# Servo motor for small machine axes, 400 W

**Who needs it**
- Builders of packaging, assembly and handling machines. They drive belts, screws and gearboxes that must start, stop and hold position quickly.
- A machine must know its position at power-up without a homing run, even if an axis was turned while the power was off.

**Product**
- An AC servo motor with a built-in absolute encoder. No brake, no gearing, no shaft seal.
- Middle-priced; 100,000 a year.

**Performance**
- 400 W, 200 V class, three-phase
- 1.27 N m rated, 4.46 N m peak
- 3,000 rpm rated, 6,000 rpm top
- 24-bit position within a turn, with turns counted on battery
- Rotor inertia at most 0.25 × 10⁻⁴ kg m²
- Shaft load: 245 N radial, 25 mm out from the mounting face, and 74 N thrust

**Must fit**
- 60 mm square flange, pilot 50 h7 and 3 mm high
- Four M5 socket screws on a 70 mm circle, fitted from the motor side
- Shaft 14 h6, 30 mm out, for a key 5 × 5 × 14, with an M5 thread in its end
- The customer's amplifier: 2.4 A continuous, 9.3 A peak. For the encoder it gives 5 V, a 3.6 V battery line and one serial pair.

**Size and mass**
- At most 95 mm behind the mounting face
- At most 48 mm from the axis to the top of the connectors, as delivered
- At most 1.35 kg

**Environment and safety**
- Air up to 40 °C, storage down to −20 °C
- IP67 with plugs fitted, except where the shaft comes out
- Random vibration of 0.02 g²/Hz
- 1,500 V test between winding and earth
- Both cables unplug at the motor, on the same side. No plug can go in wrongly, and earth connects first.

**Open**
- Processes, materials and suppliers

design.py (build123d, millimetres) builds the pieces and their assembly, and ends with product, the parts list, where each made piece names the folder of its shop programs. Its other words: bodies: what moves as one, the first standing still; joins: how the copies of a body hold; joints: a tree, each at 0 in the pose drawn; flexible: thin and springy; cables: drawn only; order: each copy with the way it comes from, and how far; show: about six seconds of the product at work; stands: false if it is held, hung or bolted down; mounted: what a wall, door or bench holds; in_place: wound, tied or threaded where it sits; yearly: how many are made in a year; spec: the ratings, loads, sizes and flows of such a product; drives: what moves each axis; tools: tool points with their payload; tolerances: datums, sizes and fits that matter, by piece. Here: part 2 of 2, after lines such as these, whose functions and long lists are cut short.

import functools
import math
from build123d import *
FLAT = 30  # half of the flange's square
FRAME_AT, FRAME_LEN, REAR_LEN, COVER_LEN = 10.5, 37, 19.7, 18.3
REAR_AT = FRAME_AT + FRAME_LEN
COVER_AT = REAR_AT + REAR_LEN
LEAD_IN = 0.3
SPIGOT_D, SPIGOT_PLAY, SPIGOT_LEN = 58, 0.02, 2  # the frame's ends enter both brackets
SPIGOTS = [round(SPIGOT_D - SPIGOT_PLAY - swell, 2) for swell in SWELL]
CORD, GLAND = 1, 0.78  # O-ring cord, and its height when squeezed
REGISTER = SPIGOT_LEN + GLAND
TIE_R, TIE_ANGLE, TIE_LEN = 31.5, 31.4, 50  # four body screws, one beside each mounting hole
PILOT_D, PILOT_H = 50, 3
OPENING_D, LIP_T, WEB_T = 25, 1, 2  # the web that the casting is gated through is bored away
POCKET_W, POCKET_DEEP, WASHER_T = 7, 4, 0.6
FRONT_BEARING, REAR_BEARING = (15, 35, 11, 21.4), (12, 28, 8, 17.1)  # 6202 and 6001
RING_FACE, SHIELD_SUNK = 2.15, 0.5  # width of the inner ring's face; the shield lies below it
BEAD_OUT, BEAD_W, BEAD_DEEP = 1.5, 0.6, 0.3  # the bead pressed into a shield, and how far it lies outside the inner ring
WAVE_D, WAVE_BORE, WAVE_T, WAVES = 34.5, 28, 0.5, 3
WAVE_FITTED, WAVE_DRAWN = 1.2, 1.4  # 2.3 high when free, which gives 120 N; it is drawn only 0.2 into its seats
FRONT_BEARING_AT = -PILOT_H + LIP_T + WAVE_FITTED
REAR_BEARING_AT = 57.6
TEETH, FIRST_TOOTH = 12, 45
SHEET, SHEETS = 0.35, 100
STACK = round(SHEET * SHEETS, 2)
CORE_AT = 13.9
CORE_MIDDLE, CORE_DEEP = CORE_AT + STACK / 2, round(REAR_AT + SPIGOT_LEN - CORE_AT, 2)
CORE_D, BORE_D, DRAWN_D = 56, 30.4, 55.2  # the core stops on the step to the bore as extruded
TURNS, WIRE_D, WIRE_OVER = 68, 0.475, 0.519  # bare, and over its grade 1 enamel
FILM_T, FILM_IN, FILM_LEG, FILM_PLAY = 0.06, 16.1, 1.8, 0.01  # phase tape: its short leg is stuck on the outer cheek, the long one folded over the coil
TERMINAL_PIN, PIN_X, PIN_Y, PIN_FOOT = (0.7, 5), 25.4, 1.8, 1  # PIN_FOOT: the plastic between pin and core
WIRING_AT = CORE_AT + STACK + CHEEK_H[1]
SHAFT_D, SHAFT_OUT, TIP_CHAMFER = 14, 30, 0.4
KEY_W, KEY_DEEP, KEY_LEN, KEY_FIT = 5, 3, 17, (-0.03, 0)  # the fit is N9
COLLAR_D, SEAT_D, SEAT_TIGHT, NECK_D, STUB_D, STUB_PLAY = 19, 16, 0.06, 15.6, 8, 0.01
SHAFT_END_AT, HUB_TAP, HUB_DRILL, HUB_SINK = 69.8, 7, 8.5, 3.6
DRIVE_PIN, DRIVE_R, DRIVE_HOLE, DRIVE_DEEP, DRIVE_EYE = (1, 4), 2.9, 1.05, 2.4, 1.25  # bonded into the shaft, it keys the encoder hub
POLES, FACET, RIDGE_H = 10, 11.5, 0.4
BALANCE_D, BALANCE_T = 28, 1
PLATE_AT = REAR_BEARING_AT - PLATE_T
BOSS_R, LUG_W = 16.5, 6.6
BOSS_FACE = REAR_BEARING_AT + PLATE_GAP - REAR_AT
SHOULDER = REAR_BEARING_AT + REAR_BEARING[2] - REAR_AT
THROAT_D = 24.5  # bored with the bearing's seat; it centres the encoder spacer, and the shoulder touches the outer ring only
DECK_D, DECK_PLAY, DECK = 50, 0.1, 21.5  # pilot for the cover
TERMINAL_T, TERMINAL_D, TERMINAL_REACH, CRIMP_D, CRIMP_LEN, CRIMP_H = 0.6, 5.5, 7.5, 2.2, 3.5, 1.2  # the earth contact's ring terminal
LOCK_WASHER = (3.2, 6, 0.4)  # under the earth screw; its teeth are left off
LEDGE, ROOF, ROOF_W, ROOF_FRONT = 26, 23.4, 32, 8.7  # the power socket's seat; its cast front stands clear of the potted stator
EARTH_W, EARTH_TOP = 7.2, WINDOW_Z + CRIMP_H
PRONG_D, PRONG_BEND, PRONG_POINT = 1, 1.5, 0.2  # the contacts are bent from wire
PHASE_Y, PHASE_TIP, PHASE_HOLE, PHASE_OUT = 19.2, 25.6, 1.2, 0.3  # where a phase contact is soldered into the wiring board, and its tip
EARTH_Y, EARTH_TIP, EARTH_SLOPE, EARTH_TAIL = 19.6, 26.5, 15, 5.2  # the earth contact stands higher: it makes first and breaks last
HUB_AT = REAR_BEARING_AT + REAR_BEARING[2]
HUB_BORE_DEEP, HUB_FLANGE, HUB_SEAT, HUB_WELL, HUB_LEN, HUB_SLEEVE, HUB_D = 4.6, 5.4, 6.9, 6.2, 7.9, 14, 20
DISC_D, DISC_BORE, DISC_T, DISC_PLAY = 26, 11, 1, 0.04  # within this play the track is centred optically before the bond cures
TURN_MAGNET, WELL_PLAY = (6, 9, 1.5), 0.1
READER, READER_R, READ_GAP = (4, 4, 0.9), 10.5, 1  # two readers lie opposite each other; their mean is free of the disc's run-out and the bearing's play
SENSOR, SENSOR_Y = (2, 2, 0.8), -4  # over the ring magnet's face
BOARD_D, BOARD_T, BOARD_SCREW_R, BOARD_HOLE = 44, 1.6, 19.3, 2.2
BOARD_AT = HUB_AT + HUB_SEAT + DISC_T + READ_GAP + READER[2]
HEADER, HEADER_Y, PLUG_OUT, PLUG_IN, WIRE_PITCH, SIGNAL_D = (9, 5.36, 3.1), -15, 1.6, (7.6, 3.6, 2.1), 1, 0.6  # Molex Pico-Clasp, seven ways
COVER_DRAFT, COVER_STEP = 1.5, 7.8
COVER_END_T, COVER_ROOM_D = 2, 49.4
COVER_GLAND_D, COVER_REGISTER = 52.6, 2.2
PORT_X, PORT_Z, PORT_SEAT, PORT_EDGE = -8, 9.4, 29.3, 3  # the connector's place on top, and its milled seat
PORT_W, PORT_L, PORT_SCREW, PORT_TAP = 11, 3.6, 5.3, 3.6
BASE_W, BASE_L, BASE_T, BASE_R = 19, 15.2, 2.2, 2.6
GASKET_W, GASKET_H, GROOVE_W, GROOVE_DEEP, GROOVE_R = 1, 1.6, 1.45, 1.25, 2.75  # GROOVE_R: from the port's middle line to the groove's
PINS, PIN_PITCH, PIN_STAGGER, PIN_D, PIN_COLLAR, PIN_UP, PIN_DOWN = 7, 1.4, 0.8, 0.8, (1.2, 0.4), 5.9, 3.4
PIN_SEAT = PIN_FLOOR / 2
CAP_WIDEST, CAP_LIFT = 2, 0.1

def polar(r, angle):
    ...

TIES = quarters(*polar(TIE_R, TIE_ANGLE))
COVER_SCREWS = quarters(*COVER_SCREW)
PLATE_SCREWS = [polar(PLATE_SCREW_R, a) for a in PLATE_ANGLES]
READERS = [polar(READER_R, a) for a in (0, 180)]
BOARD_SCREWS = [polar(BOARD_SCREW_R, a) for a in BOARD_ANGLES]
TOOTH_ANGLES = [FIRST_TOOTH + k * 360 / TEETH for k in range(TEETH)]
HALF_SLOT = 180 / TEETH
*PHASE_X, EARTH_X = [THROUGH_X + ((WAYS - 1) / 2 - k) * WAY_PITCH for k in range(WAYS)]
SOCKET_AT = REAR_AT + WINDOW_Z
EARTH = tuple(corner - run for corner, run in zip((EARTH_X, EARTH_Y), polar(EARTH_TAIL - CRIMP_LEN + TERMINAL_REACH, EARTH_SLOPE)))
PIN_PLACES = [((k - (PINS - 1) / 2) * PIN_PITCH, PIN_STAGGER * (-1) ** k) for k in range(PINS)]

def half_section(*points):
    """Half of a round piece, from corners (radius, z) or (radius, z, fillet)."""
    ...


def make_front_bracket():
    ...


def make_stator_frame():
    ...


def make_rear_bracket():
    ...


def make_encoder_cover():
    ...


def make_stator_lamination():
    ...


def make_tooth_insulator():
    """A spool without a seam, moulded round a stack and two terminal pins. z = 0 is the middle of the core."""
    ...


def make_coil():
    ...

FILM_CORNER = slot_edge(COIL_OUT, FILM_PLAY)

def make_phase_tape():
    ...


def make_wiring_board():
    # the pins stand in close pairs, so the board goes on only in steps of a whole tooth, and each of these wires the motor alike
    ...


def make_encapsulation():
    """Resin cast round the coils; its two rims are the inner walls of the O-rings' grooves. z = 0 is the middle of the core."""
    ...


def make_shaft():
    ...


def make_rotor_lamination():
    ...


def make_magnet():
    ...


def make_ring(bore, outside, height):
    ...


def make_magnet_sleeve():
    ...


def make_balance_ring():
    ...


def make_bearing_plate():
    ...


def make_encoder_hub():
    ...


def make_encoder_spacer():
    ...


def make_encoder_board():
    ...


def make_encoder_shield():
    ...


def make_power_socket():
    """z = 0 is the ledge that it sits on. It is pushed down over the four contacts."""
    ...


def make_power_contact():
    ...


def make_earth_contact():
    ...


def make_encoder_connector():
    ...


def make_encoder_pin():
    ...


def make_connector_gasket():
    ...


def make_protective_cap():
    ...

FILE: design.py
# ---- Bought parts

def make_inner_ring(bore, outside, width, land):
    r, face, notch = bore / 2, bore / 2 + min(RING_FACE, (land - bore) / 2 - 0.5), SHIELD_SUNK + 0.6
    with BuildPart() as ring:
        revolve(half_section((r + 0.2, 0), (face, 0), (face, notch), (land / 2, notch), (land / 2, width - notch), (face, width - notch), (face, width), (r + 0.2, width), (r, width - 0.2), (r, 0.2)), Axis.Z)
    return ring.part


def make_outer_ring(bore, outside, width, land):
    # ring, balls, cage and both shields are drawn as one solid
    r, edge, lip, clear = outside / 2, outside / 2 - 2.2, land / 2 - 0.25, land / 2 + 0.25
    bead = [(land / 2 + BEAD_OUT + k * BEAD_W / 2, SHIELD_SUNK + BEAD_DEEP * (k == 0)) for k in (1, 0, -1)]
    side = [(r, LEAD_IN), (r - LEAD_IN, 0), (edge, 0), (edge, SHIELD_SUNK), *bead, (lip, SHIELD_SUNK), (lip, SHIELD_SUNK + 0.3), (clear, SHIELD_SUNK + 0.3)]
    with BuildPart() as ring:
        revolve(half_section(*side, *[(x, width - z) for x, z in side[::-1]]), Axis.Z)
    return ring.part


def make_wave_washer():
    rise = (WAVE_DRAWN - WAVE_T) / 2
    with BuildPart() as washer:
        with BuildLine() as edges:
            for d in (WAVE_BORE, WAVE_D):
                Spline(*[(*polar(d / 2, a), rise * math.cos(math.radians(WAVES * a)) - WAVE_T / 2) for a in range(0, 360, 9)], periodic=True)
        add(Solid.extrude(Face.make_surface_from_curves(*edges.edges()), (0, 0, WAVE_T)))
    return washer.part


def make_o_ring(bore):
    with BuildPart() as ring:
        Torus((bore + CORD) / 2, CORD / 2)
    return ring.part


def make_screw(d, length, head, high, key, edge):
    """A socket screw; edge rounds its head."""
    with BuildPart() as screw:
        revolve(half_section((0, -length), (0.38 * d, -length), (d / 2, 0.12 * d - length), (d / 2, 0), (head / 2, 0), (head / 2, high, edge), (0, high)), Axis.Z)
        with BuildSketch(Plane.XY.offset(high)):
            RegularPolygon(key / 2, 6, major_radius=False, rotation=30)
        extrude(amount=-0.55 * high, mode=Mode.SUBTRACT)
    return screw.part


def make_cap_screw(d, length):
    head, key = {2: (3.8, 1.5), 3: (5.5, 2.5)}[d]
    return make_screw(d, length, head, d, key, d / 10)


def make_countersunk_screw(d, length):
    head, high, key = 2.24 * d, 0.62 * d, 0.65 * d
    with BuildPart() as screw:
        revolve(half_section((0, -length), (0.4 * d, -length), (d / 2, 0.1 * d - length), (d / 2, -high), (head / 2, 0), (0, 0)), Axis.Z)
        with BuildSketch():
            RegularPolygon(key / 2, 6, major_radius=False, rotation=30)
        extrude(amount=-0.6 * high, mode=Mode.SUBTRACT)
    return screw.part


def make_dowel(d, length):
    with BuildPart() as dowel:
        Cylinder(d / 2, length, align=(Align.CENTER, Align.CENTER, Align.MIN))
        chamfer(dowel.edges().filter_by(GeomType.CIRCLE), d / 10)
    return dowel.part


def make_button_screw(length):
    return make_screw(3, length, 5.7, 1.65, 2, 1.4)


def make_earth_terminal():
    with BuildPart() as terminal:
        with BuildSketch():
            Circle(TERMINAL_D / 2)
            Rectangle(TERMINAL_REACH, CRIMP_D - 0.6, align=(Align.MIN, Align.CENTER))
            Circle(1.6, mode=Mode.SUBTRACT)
        extrude(amount=TERMINAL_T)
        with BuildSketch(Plane.YZ.offset(TERMINAL_REACH)):
            with Locations((0, CRIMP_H)):
                Circle(CRIMP_D / 2)
                Circle(PRONG_D / 2, mode=Mode.SUBTRACT)
        extrude(amount=-CRIMP_LEN)
    return terminal.part


def make_chip(width, length, height):
    with BuildPart() as chip:
        Box(width, length, height, align=(Align.CENTER, Align.CENTER, Align.MAX))
    return chip.part


def make_board_header():
    with BuildPart() as header:
        Box(*HEADER, align=(Align.CENTER, Align.CENTER, Align.MIN))
        with Locations((0, -HEADER[1] / 2, HEADER[2] / 2)):
            Box(*PLUG_IN, align=(Align.CENTER, Align.MIN, Align.CENTER), mode=Mode.SUBTRACT)
    return header.part


def make_harness_plug():
    with BuildPart() as plug:
        Box(*PLUG_IN, align=(Align.CENTER, Align.MIN, Align.CENTER))
        Box(HEADER[0] - 1, PLUG_OUT, HEADER[2] - 0.2, align=(Align.CENTER, Align.MAX, Align.CENTER))
    return plug.part


# ---- Placing

MOTOR = Plane(origin=(0, 0, FLAT), x_dir=(-1, 0, 0), z_dir=(0, 1, 0)).location
FORWARD, UPWARD = Rot(180, 0, 0), Rot(-90, 0, 0)
PORT_AT = COVER_AT + PORT_Z
BOARD_TOP = BOARD_AT + BOARD_T
PLUG_Y, PLUG_AT = HEADER_Y - HEADER[1] / 2, BOARD_TOP + HEADER[2] / 2


def at(depth, x=0.0, y=0.0, turn=0.0):
    return MOTOR * Pos(x, y, depth) * Rot(0, 0, turn)


def on_port(height, x=0.0, y=0.0):
    return at(PORT_AT, PORT_X, PORT_SEAT) * UPWARD * Pos(x, y, height)


if __name__ == "__main__":
    stator_lamination, rotor_lamination, insulator, coil = make_stator_lamination(), make_rotor_lamination(), make_tooth_insulator(), make_coil()
    magnet, balance_ring, contact, pin, body_ring = make_magnet(), make_balance_ring(), make_power_contact(), make_encoder_pin(), make_o_ring(CORE_D)
    body_screw, long_screw, port_screw = (make_cap_screw(*s) for s in ((3, TIE_LEN), (2, 12), (2, 5)))
    cover_screw, plate_screw, washer = make_button_screw(14), make_countersunk_screw(2, 6), make_ring(3.2, 6, WASHER_T)
    tape, terminal_pin, reader = make_phase_tape(), make_dowel(*TERMINAL_PIN), make_chip(*READER)
    assembly = Compound(children=[
        at(0) * make_front_bracket(),  # Front bracket-1
        at(FRAME_AT) * make_stator_frame(),  # Stator frame-1
        at(REAR_AT) * make_rear_bracket(),  # Rear bracket-1
        at(COVER_AT) * make_encoder_cover(),  # Encoder cover-1
        *[at(POCKET_DEEP - WASHER_T, x, y) * FORWARD * body_screw for x, y in TIES],  # Body screw, thread lock
        *[at(POCKET_DEEP - WASHER_T, x, y) * washer for x, y in TIES],  # Body washer
        *[at(COVER_AT + COVER_STEP, x, y) * cover_screw for x, y in COVER_SCREWS],  # Cover screw, thread lock
        *[at(depth) * body_ring for depth in (FRAME_AT - REGISTER + GLAND / 2, REAR_AT + REGISTER - GLAND / 2)],  # Frame O-ring
        at(COVER_AT + GLAND / 2) * make_o_ring(DECK_D),  # Cover O-ring-1
        *[at(CORE_AT + k * SHEET, turn=a) * stator_lamination for a in TOOTH_ANGLES for k in range(SHEETS)],  # Stator lamination
        *[at(CORE_MIDDLE, turn=a) * insulator for a in TOOTH_ANGLES],  # Tooth insulator
        *[at(CORE_AT + STACK + PIN_FOOT, turn=a) * Pos(PIN_X, y) * terminal_pin for a in TOOTH_ANGLES for y in (-PIN_Y, PIN_Y)],  # Terminal pin
        *[at(CORE_MIDDLE, turn=a) * coil for a in TOOTH_ANGLES],  # Stator coil
        *[at(CORE_MIDDLE, turn=a) * Rot(side, 0, 0) * Pos(*FILM_CORNER) * Rot(0, 0, HALF_SLOT) * tape for a in TOOTH_ANGLES for side in (0, 180)],  # Phase tape
        at(WIRING_AT) * make_wiring_board(),  # Wiring board-1
        at(CORE_MIDDLE) * make_encapsulation(),  # Stator encapsulation-1
        at(0) * make_shaft(),  # Shaft-1
        *[at(CORE_AT + k * SHEET) * rotor_lamination for k in range(SHEETS)],  # Rotor lamination
        *[at(depth) * balance_ring for depth in (CORE_AT - BALANCE_T, CORE_AT + STACK)],  # Balance ring
        *[at(CORE_AT, turn=k * 360 / POLES) * magnet for k in range(POLES)],  # Rotor magnet
        at(CORE_AT) * make_magnet_sleeve(),  # Magnet sleeve-1
        at(FRONT_BEARING_AT) * make_inner_ring(*FRONT_BEARING),  # Front bearing inner ring-1
        at(FRONT_BEARING_AT) * make_outer_ring(*FRONT_BEARING),  # Front bearing outer ring-1
        at(FRONT_BEARING_AT - WAVE_FITTED / 2) * make_wave_washer(),  # Wave washer-1
        at(REAR_BEARING_AT) * make_inner_ring(*REAR_BEARING),  # Rear bearing inner ring-1
        at(REAR_BEARING_AT) * make_outer_ring(*REAR_BEARING),  # Rear bearing outer ring-1
        at(PLATE_AT) * make_bearing_plate(),  # Bearing plate-1
        *[at(PLATE_AT, x, y) * FORWARD * plate_screw for x, y in PLATE_SCREWS],  # Plate screw, thread lock
        at(SHAFT_END_AT - DRIVE_DEEP, 0, DRIVE_R) * make_dowel(*DRIVE_PIN),  # Drive pin-1
        at(HUB_AT) * make_encoder_hub(),  # Encoder hub-1
        at(HUB_AT + HUB_WELL) * make_button_screw(8),  # Hub screw, thread lock-1
        at(HUB_AT + HUB_SEAT) * make_ring(DISC_BORE, DISC_D, DISC_T),  # Code disc-1
        at(HUB_AT + HUB_WELL) * make_ring(*TURN_MAGNET),  # Turn-count magnet-1
        at(REAR_AT + DECK) * make_encoder_spacer(),  # Encoder spacer-1
        at(BOARD_AT) * make_encoder_board(),  # Encoder board-1
        *[at(BOARD_AT, x, y) * reader for x, y in READERS],  # Optical reader
        at(BOARD_AT, 0, SENSOR_Y) * make_chip(*SENSOR),  # Turn sensor-1
        at(BOARD_TOP, 0, HEADER_Y) * make_board_header(),  # Board header-1
        at(PLUG_AT, 0, PLUG_Y) * make_harness_plug(),  # Harness plug-1
        *[at(BOARD_TOP, x, y) * long_screw for x, y in BOARD_SCREWS],  # Board screw, thread lock
        at(COVER_AT + COVER_LEN - COVER_END_T) * make_encoder_shield(),  # Encoder shield-1
        on_port(0) * make_encoder_connector(),  # Encoder connector-1
        on_port(GROOVE_DEEP / 2) * make_connector_gasket(),  # Connector gasket-1
        *[on_port(PIN_SEAT, x, y) * pin for x, y in PIN_PLACES],  # Encoder pin
        *[on_port(BASE_T, 0, y) * port_screw for y in (-PORT_SCREW, PORT_SCREW)],  # Connector screw, thread lock
        on_port(CAP_LIFT) * make_protective_cap(),  # Protective cap-1
        at(SOCKET_AT, 0, LEDGE) * UPWARD * make_power_socket(),  # Power socket-1
        *[at(SOCKET_AT, x, PHASE_Y) * UPWARD * Rot(0, 0, 90) * contact for x in PHASE_X],  # Power contact
        at(SOCKET_AT, EARTH_X, EARTH_Y) * UPWARD * Rot(0, 0, 180) * make_earth_contact(),  # Earth contact-1
        at(REAR_AT + EARTH_TOP, *EARTH, EARTH_SLOPE) * FORWARD * make_earth_terminal(),  # Earth terminal-1
        at(REAR_AT + EARTH_TOP - TERMINAL_T, *EARTH) * FORWARD * make_ring(*LOCK_WASHER),  # Earth lock washer-1
        at(REAR_AT + EARTH_TOP - TERMINAL_T - LOCK_WASHER[2], *EARTH) * FORWARD * make_button_screw(5),  # Earth screw-1
    ])


# ---- Wiring

def world(x, y, depth):
    return [round(-x, 3), round(depth, 3), round(y + FLAT, 3)]


def through(x, y, depth, way):
    return ["stator", world(x, y, depth), [round(-way[0], 3), round(way[2], 3), round(way[1], 3)]]


DOWN = (0, -1, 0)


def signal_wire(k):
    """From pin k behind the board, long enough to be plugged in before the cover goes on."""
    x, depth, way = PORT_X + PIN_PLACES[k][0], PORT_AT - PIN_PLACES[k][1], (k - (PINS - 1) / 2) * WIRE_PITCH
    bend, end, wall = 3.2 * SIGNAL_D, PLUG_Y - PLUG_OUT, math.sqrt((COVER_ROOM_D / 2) ** 2 - x ** 2)
    return [through(x, PORT_SEAT + PIN_SEAT - PIN_DOWN, depth, DOWN), through(x, wall + 0.6, depth, DOWN),
            through(x, wall - 3.2, BOARD_TOP + 2, (0, -1, 1)), through(x, wall - 10, PLUG_AT + 2 * bend, DOWN),
            through(way, end, PLUG_AT + 2 * bend, DOWN), through(way, end - bend, PLUG_AT + bend, (0, 0, -1)), through(way, end, PLUG_AT, (0, 1, 0))]


# ---- Joins and order

def copies(name, count, first=1):
    return [f"{name}-{first + k}" for k in range(count)]


def put(names, way=None, travel=None):
    return {"put": [names] if isinstance(names, str) else names, **({"from": way, "travel": travel} if way else {})}


FRONT, REAR, TOP, BELOW = [0, -1, 0], [0, 1, 0], [0, 0, 1], [0, 0, -1]
SEGMENTS = [copies("Stator lamination", SHEETS, 1 + k * SHEETS) for k in range(TEETH)]
ROTOR_CORE, MAGNETS, COILS = copies("Rotor lamination", SHEETS), copies("Rotor magnet", POLES), copies("Stator coil", TEETH)
PHASE_CONTACTS = copies("Power contact", len(PHASE_X))
FRONT_RINGS, REAR_RINGS = ([f"{end} bearing {ring} ring-1" for ring in ("inner", "outer")] for end in ("Front", "Rear"))


def outward(angle):
    x, y = polar(1, angle)
    return [round(-x, 4), 0, round(y, 4)]


def stacked(sheets):
    return [put(sheets[0]), *[put(sheet, REAR, 3) for sheet in sheets[1:]]]


def bonded(sheets):
    """The strip's bonding varnish cures in the stacking die."""
    return [[a, b, "glue"] for a, b in zip(sheets, sheets[1:])]


def segment_parts(k):
    return SEGMENTS[k], f"Tooth insulator-{k + 1}", copies("Terminal pin", 2, 2 * k + 1), copies("Phase tape", 2, 2 * k + 1)


def segment_joins(k):
    """The shrunk frame squeezes the twelve stacks into an arch by CORE_TIGHT, and its ribs key them; no one stack has a join to it."""
    sheets, insulator, pins, tapes = segment_parts(k)
    return [*bonded(sheets), *[[part, insulator, "overmould"] for part in sheets + pins],
            *[[tape, insulator, "glue"] for tape in tapes], [COILS[k], insulator, "tie"],
            *[[pin, part, "solder"] for pin in pins for part in (COILS[k], "Wiring board-1")], *[[part, "Stator encapsulation-1", "glue"] for part in (COILS[k], insulator)]]


def segment_steps(k):
    sheets, insulator, pins, tapes = segment_parts(k)
    steps = [*stacked(sheets), put(insulator, outward(TOOTH_ANGLES[k] + 90), 16), put(pins, REAR, 5), put(tapes, REAR, 46), {"put": [COILS[k]], "in_place": "wound"}]
    return [{"group": f"segment {k + 1}", "steps": steps}, put(f"@segment {k + 1}", REAR if k else None, 50)]


def body_screw_steps(n):
    """The washer is captive: it goes on before the thread is rolled."""
    return [{"group": f"body screw {n}", "steps": [put(f"Body screw, thread lock-{n}"), put(f"Body washer-{n}", REAR, TIE_LEN + 2)]}, put(f"@body screw {n}", FRONT, 60)]


def held_to(band, *point):
    """The flat face through that point lies within plus or minus band."""
    return {"at": list(point), "place": band}


SEAL_BAND, CORD_R, JOINT_SPOT = 0.02, (CORE_D + CORD) / 2, (FLAT - 0.5, 10)
BLACK, CAST, LAMINATE, INSULATING = "#3a3a3a paint", "aluminium A380", "electrical steel M270-35A", "PBT-GF30 V0"

product = {
    "name": "AC servo motor, 400 W, 60 mm flange, with absolute encoder",
    "yearly": 100000,
    "pieces": {
        "Front bracket": {"folder": "front_bracket", "material": CAST, "finish": "aluminium", "inside": BLACK},
        "Stator frame": {"folder": "stator_frame", "material": "aluminium 6063-T6", "finish": "#424244 paint"},
        "Rear bracket": {"folder": "rear_bracket", "material": CAST, "finish": BLACK, "inside": "aluminium"},
        "Encoder cover": {"folder": "encoder_cover", "material": CAST, "finish": BLACK},
        "Stator lamination": {"folder": "stator_lamination", "material": LAMINATE, "finish": "steel"},
        "Tooth insulator": {"folder": "tooth_insulator", "material": "PPS-GF40", "finish": "#e8e2cf plastic"},
        "Wiring board": {"folder": "wiring_board", "material": "FR4", "finish": "green plastic"},
        "Shaft": {"folder": "shaft", "material": "steel C45", "finish": "steel"},
        "Rotor lamination": {"folder": "rotor_lamination", "material": LAMINATE, "finish": "steel"},
        "Balance ring": {"folder": "balance_ring", "material": "brass C260", "finish": "brass"},
        "Magnet sleeve": {"folder": "magnet_sleeve", "material": "stainless steel 304", "finish": "stainless steel"},
        "Bearing plate": {"folder": "bearing_plate", "material": "structural steel S355", "finish": "zinc steel"},
        "Encoder hub": {"folder": "encoder_hub", "material": "stainless steel 303", "finish": "stainless steel"},
        "Encoder spacer": {"folder": "encoder_spacer", "material": "PPS-GF40", "finish": "black plastic"},
        "Encoder board": {"folder": "encoder_board", "material": "FR4", "finish": "green plastic"},
        "Encoder shield": {"folder": "encoder_shield", "material": "steel DC01", "finish": "zinc steel"},
        "Encoder connector": {"folder": "encoder_connector", "material": INSULATING, "finish": "black plastic"},
        "Encoder pin": {"folder": "encoder_pin", "material": "brass C260", "finish": "gold"},
        "Connector gasket": {"folder": "connector_gasket", "material": "rubber NBR", "finish": "black rubber"},
        "Protective cap": {"folder": "protective_cap", "material": "TPE", "finish": "#111114 plastic"},
        "Power socket": {"folder": "power_socket", "material": INSULATING, "finish": "black plastic"},
        "Power contact": {"folder": "power_contact", "material": "brass C260", "finish": "silver"},
        "Earth contact": {"folder": "earth_contact", "material": "brass C260", "finish": "silver"},
        "Stator coil": {"bought": f"enamelled copper winding wire {WIRE_D} mm, grade 1 ({WIRE_OVER} over all), {TURNS} turns", "material": "copper", "finish": "copper", "grams": 10},  # the turns are drawn as one solid
        "Phase tape": {"bought": f"polyester insulating tape 11 x {FILM_T}, class F, self-adhesive", "material": "PET", "finish": "#f1efe6 plastic", "grams": 0.04, "flexible": True},
        "Terminal pin": {"bought": "bobbin solder pin 0.7 x 5, tinned", "material": "brass", "finish": "tin", "grams": 0.02},
        "Stator encapsulation": {"bought": "filled epoxy potting resin, class F", "material": "epoxy resin", "finish": "#4a4036 plastic", "grams": 19},
        "Rotor magnet": {"bought": "NdFeB N48SH loaf magnet 35 x 7 x 2.95, thickness ground to 0.02, ends bevelled, poles in turn", "material": "NdFeB", "finish": "nickel", "grams": 5.1},
        "Front bearing inner ring": {"bought": "BEARING 6202", "finish": "steel"},
        "Front bearing outer ring": {"bought": "BEARING 6202", "finish": "steel"},
        "Rear bearing inner ring": {"bought": "BEARING 6001", "finish": "steel"},  # with a rubber seal on each side
        "Rear bearing outer ring": {"bought": "BEARING 6001", "finish": "steel"},
        "Wave washer": {"bought": "wave spring washer 28 x 34.5 x 0.5 for a 6202, 2.3 high, 120 N at 1.2", "material": "spring steel", "finish": "blackened steel", "grams": 1.3, "flexible": True},
        "Frame O-ring": {"bought": "ORING 56x1"},
        "Cover O-ring": {"bought": "ORING 50x1"},
        "Code disc": {"bought": "reflective absolute encoder disc, chrome on glass, 26 x 11 H7 x 1", "material": "glass", "finish": "chrome", "grams": 1.1},
        "Turn-count magnet": {"bought": "NdFeB N35SH ring magnet 9 x 6 x 1.5, magnetised across", "material": "NdFeB", "finish": "nickel", "grams": 0.4},
        "Optical reader": {"bought": "reflective optical encoder chip with LED, 24 bit, placing window 0.5, 3.3 V, DFN-8", "material": "epoxy resin", "finish": "#20242e plastic", "grams": 0.05},
        "Turn sensor": {"bought": "tunnel magnetoresistive angle sensor chip, 3 V, DFN-6", "material": "epoxy resin", "finish": "black plastic", "grams": 0.01},
        "Board header": {"bought": "Molex Pico-Clasp 202396-0707 header, 1 A, 105 C", "material": "PA6", "finish": "#efe9d8 plastic", "grams": 0.2},
        "Harness plug": {"bought": "Molex Pico-Clasp 501330-0700 keyed plug, 1 A, 105 C", "material": "PA6", "finish": "white plastic", "grams": 0.1},
        "Earth terminal": {"bought": "crimp ring terminal M3, 0.5 to 1 mm2", "material": "copper", "finish": "tin", "grams": 0.2},
        "Earth lock washer": {"bought": "DIN 6798 A serrated lock washer 3.2 x 6 x 0.4", "material": "spring steel", "finish": "zinc steel", "grams": 0.06},
        "Body washer": {"bought": "ISO 10673 small washer 2.75 x 6 x 0.6, captive on its screw", "material": "steel", "finish": "zinc steel", "grams": 0.1},  # its bore is drawn clear of the plain thread
        "Drive pin": {"bought": "ISO2338 1x4", "finish": "steel"},
        # the motor shakes, so these screws are bought with a locking patch on the thread; the earth screw stays bare and has its lock washer
        "Body screw, thread lock": {"bought": "ISO4762 M3x50", "finish": "blackened steel"},
        "Cover screw, thread lock": {"bought": "ISO7380 M3x14", "finish": "blackened steel"},
        "Plate screw, thread lock": {"bought": "ISO10642 M2x6", "finish": "blackened steel"},
        "Board screw, thread lock": {"bought": "ISO4762 M2x12", "finish": "zinc steel"},
        "Connector screw, thread lock": {"bought": "ISO4762 M2x5", "finish": "zinc steel"},
        "Hub screw, thread lock": {"bought": "ISO7380 M3x8", "finish": "stainless steel"},
        "Earth screw": {"bought": "ISO7380 M3x5", "finish": "zinc steel"},
    },

    "bodies": {
        "stator": ["Front bracket-1"],
        "rotor": ["Shaft-1", *ROTOR_CORE, *copies("Balance ring", 2), *MAGNETS, "Magnet sleeve-1", "Front bearing inner ring-1", "Rear bearing inner ring-1",
                  "Drive pin-1", "Encoder hub-1", "Hub screw, thread lock-1", "Code disc-1", "Turn-count magnet-1"],
    },
    "joints": [{"name": "shaft", "type": "hinge", "on": "stator", "moves": "rotor", "at": world(0, 0, 0), "axis": FRONT}],
    "drives": [{"joint": "shaft", "by": ["Stator encapsulation-1", "Magnet sleeve-1"], "rated": 1.27, "peak": 4.46, "speed": 36000, "brake": False}],
    "joins": [
        *[join for k in range(TEETH) for join in segment_joins(k)],
        ["Stator encapsulation-1", "Stator frame-1", "glue"], ["Stator encapsulation-1", "Wiring board-1", "glue"],
        *bonded(ROTOR_CORE), *[[sheet, "Shaft-1", "press"] for sheet in ROTOR_CORE + copies("Balance ring", 2)],  # on the knurled seat
        *[[magnet, part, "glue"] for magnet in MAGNETS for part in ("Magnet sleeve-1", *copies("Balance ring", 2))],
        ["Front bearing inner ring-1", "Shaft-1", "press"], ["Rear bearing inner ring-1", "Shaft-1", "press"],
        ["Drive pin-1", "Shaft-1", "glue"], ["Code disc-1", "Encoder hub-1", "glue"], ["Turn-count magnet-1", "Encoder hub-1", "glue"],
        *[[part, "Encoder board-1", "solder"] for part in (*copies("Optical reader", 2), "Turn sensor-1", "Board header-1")],
        ["Harness plug-1", "Board header-1", "press"],  # it has a friction lock, which is left undrawn
        ["Encoder shield-1", "Encoder cover-1", "glue"],  # a conductive adhesive, which earths the shield
        *[[pin, "Encoder connector-1", "overmould"] for pin in copies("Encoder pin", PINS)], ["Protective cap-1", "Encoder connector-1", "press"],
        *[[contact, "Wiring board-1", "solder"] for contact in PHASE_CONTACTS], ["Earth contact-1", "Earth terminal-1", "crimp"],
        *[[part, "Power socket-1", "glue"] for part in (*PHASE_CONTACTS, "Earth contact-1", "Rear bracket-1")],  # a silicone sealant, which can be cut for repair
    ],
    # Rails, all from the servo amplifier, which also holds the fuses, the overload trip and the stop circuit (safe torque off, dynamic brake):
    #   three-phase 200 V, 2.4 A rated and 9.3 A peak: power contacts 1 to 3 (W, V, U), wiring board, terminal pins, four coils a phase in star
    #   protective earth: earth contact, ring terminal, lock washer and screw in the rear bracket
    #   5 V, 0.15 A: encoder pins 1 and 2, harness, board header; the board's regulator gives 3.3 V to both readers, memory and line driver
    #   3.6 V battery, 0.03 mA while the 5 V is off and under 0.001 mA while it is on: encoder pins 3 and 4; through a diode and a second regulator it keeps turn sensor, comparators and counter alive
    #   RS-485 pair: encoder pins 5 and 6; shield: pin 7, to the frame by a board screw
    "cables": [
        *[{"d": SIGNAL_D, "finish": f"{colour} plastic", "through": signal_wire(k)} for k, colour in enumerate(("red", "black", "orange", "brown", "blue", "white", "grey"))],
    ],
    # The harness is soldered to the encoder pins first, so its plug goes in with the finished cover held beside the board
    "order": [
        put("Rear bracket-1"), put(REAR_RINGS, FRONT, 22), put("Bearing plate-1", FRONT, 14), put(copies("Plate screw, thread lock", 3), FRONT, 18),
        # a gauge in the window holds the earth contact while its screw is tightened
        {"group": "earth", "steps": [put("Earth terminal-1"), put("Earth contact-1", outward(EARTH_SLOPE), 5)]},
        put("@earth", FRONT, 16), put("Earth lock washer-1", FRONT, 16), put("Earth screw-1", FRONT, 20), put("Frame O-ring-2", FRONT, 8),
        # a jig sets the contacts from the core's front face while they are soldered; the core goes into the hot frame with the contacts under a flat
        {"group": "stator", "steps": [
            put("Stator frame-1"),
            {"group": "core", "steps": [*[step for k in range(TEETH) for step in segment_steps(k)], put("Wiring board-1", REAR, 8), put(PHASE_CONTACTS, REAR, 8)]},
            put("@core", REAR, 50), {"put": ["Stator encapsulation-1"], "in_place": "poured"}]},
        put("@stator", FRONT, 20),
        {"group": "rotor", "steps": [
            put("Shaft-1"), put("Drive pin-1", REAR, 5), put("Balance ring-1", REAR, 60), {"group": "rotor core", "steps": stacked(ROTOR_CORE)}, put("@rotor core", REAR, 60),
            *[put(magnet, outward(k * 360 / POLES), 8) for k, magnet in enumerate(MAGNETS)], put("Magnet sleeve-1", REAR, 60), put("Balance ring-2", REAR, 25), put(FRONT_RINGS, FRONT, 45)]},
        # a jig guides the rotor through the stator, and a tube through the throat backs the rear bearing's inner ring while the journal is pressed in
        put("@rotor", FRONT, 70), put("Wave washer-1", FRONT, 35), put("Frame O-ring-1", FRONT, 42),
        put("Front bracket-1", FRONT, 45), *[step for n in range(1, 5) for step in body_screw_steps(n)], put("Power socket-1", TOP, 14), put("Encoder spacer-1", REAR, 10),
        # the disc is turned on the hub's bore under a microscope, and its track centred within 0.005 before the bond cures
        {"group": "disc", "steps": [put("Encoder hub-1"), put("Code disc-1", REAR, 5), put("Turn-count magnet-1", REAR, 5)]},
        put("@disc", REAR, 14), put("Hub screw, thread lock-1", REAR, 14),
        # once the board is on, the motor is run against a master encoder; the error map and the zero offset go into the memory
        {"group": "board", "steps": [put("Encoder board-1"), put([*copies("Optical reader", 2), "Turn sensor-1"], FRONT, 4), put("Board header-1", REAR, 4)]},
        put("@board", REAR, 8), put(copies("Board screw, thread lock", 3), REAR, 16), put("Cover O-ring-1", REAR, 16),
        {"group": "cover", "steps": [
            put("Encoder cover-1"), put("Encoder shield-1", FRONT, 20),
            {"group": "connector", "steps": [put(copies("Encoder pin", PINS)), put("Encoder connector-1", TOP, 14), put("Connector gasket-1", BELOW, 5)]},
            put("@connector", TOP, 8), put(copies("Connector screw, thread lock", 2), TOP, 16)]},
        put("Harness plug-1", BELOW, 6), put("@cover", REAR, 20), put(copies("Cover screw, thread lock", 4), REAR, 28), put("Protective cap-1", TOP, 14),
    ],
    "show": [{"move": {"shaft": 90}, "seconds": 0.7}, {"move": {"shaft": 180}, "seconds": 0.7}, {"move": {"shaft": -180}, "seconds": 1.2},
             {"move": {"shaft": 1080}, "seconds": 2.4, "steady": True}, {"move": {"shaft": 720}, "seconds": 1}],
    "tools": [{"on": "Shaft-1", "at": world(0, 0, -25), "payload_kg": 25}],
    "tolerances": {
        "Front bracket": {"general": "ISO 2768-mK", "datums": [[0, FLAT - 2, 0], [PILOT_D / 2, 0, -1]],
                          "features": [{"at": [PILOT_D / 2, 0, -1], "size": "h7"}, {"at": [FRONT_BEARING[1] / 2, 0, 3], "size": "H6", "position": 0.03, "ra": 0.8},
                                       {"at": [SPIGOT_D / 2, 0, FRAME_AT - 1], "size": "H7", "position": 0.03}, held_to(0.05, OPENING_D / 2 + 2, 0, LIP_T - PILOT_H),
                                       held_to(SEAL_BAND, *JOINT_SPOT, FRAME_AT), held_to(SEAL_BAND, CORD_R, 0, FRAME_AT - REGISTER)]},
        "Stator frame": {"general": "ISO 2768-mK", "datums": [[*JOINT_SPOT, FRAME_LEN], [CORE_D / 2, 0, 20]],
                         "features": [{"at": [CORE_D / 2, 0, 20], "size": "H6"}, *[{"at": [d / 2, 0, z], "size": "h7", "position": 0.03} for d, z in zip(SPIGOTS, (-1, FRAME_LEN + 1))],
                                      held_to(0.05, (CORE_D + DRAWN_D) / 4, 0, CORE_AT - FRAME_AT), held_to(SEAL_BAND, *JOINT_SPOT, 0),
                                      *[held_to(SEAL_BAND, CORD_R, 0, z) for z in (-SPIGOT_LEN, FRAME_LEN + SPIGOT_LEN)]]},
        "Rear bracket": {"general": "ISO 2768-mK", "datums": [[*JOINT_SPOT, 0], [SPIGOT_D / 2, 0, 1]],
                         "features": [{"at": [SPIGOT_D / 2, 0, 1], "size": "H7"}, {"at": [REAR_BEARING[1] / 2, 0, SHOULDER - 4], "size": "H6", "position": 0.02, "ra": 0.8},
                                      held_to(SEAL_BAND, CORD_R, 0, REGISTER), held_to(0.02, THROAT_D / 2 + 1, 0, SHOULDER), held_to(0.02, BOSS_R - 1, 0, BOSS_FACE),
                                      {"at": [THROAT_D / 2, 0, DECK - 1.5], "size": "H8", "position": 0.03}, {"at": [(DECK_D - DECK_PLAY) / 2, 0, DECK - 1], "size": "h9"},
                                      held_to(0.05, 0, THROAT_D / 2 + 2, DECK)]},
        "Encoder cover": {"general": "ISO 2768-mK", "datums": [[*JOINT_SPOT, 0], [DECK_D / 2, 0, COVER_REGISTER - 0.5]],
                          "features": [{"at": [DECK_D / 2, 0, COVER_REGISTER - 0.5], "size": "H9"}, held_to(0.03, (DECK_D + COVER_GLAND_D) / 4, 0, GLAND)]},
        "Shaft": {"general": "ISO 2768-fH", "datums": [[COLLAR_D / 2 - 1, 0, FRONT_BEARING_AT + FRONT_BEARING[2]], [FRONT_BEARING[0] / 2, 0, 3]],
                  "features": [{"at": [SHAFT_D / 2, 0, -15], "size": "h6", "position": 0.02, "ra": 0.8}, {"at": [FRONT_BEARING[0] / 2, 0, 3], "size": "js5", "ra": 0.4},
                               {"at": [REAR_BEARING[0] / 2, 0, REAR_BEARING_AT + 4], "size": "js5", "position": 0.01, "ra": 0.4}, held_to(0.05, NECK_D / 2 - 1, 0, REAR_BEARING_AT),
                               {"at": [(STUB_D - STUB_PLAY) / 2, 0, SHAFT_END_AT - 2], "size": "h5", "position": 0.01},
                               # the keyway is 5 N9: its end and both flanks are cut in one pass
                               {"at": [0, SHAFT_D / 2 - KEY_DEEP / 2, KEY_LEN + KEY_W / 2 - SHAFT_OUT], "size": list(KEY_FIT)}]},
        "Encoder hub": {"general": "ISO 2768-fH", "datums": [[HUB_SLEEVE / 2 - 1, 0, 0], [STUB_D / 2, 0, 2]],
                        "features": [{"at": [STUB_D / 2, 0, 2], "size": "H6"}, {"at": [(DISC_BORE - DISC_PLAY) / 2, 0, HUB_SEAT + 0.3], "size": "h7", "position": 0.02},
                                     held_to(0.03, HUB_D / 2 - 1, 0, HUB_SEAT)]},
    },
    "stands": False,
    "mounted": ["Front bracket-1"],
    # the temperatures run from cold storage to the frame at rated load; IP67 holds with both plugs fitted, and not at the shaft
    "spec": {"size": [60, 115.5, 72.7], "grams": 1200, "volts": 200, "watts": 400, "ip": 67, "rpm": 6000, "celsius": [-20, 95], "g2_per_hz": 0.02,
             "mates": [["Front bracket-1", "PCD 70"], ["Shaft-1", "M5"]],
             "loads": [{"on": "Shaft-1", "newtons": 245, "way": [0, 0, -1], "at": world(0, 0, -25)}, {"on": "Shaft-1", "newtons": 74, "way": REAR, "at": world(0, 0, -SHAFT_OUT)},
                       {"joint": "shaft", "newton_metres": 4.46}]},
}
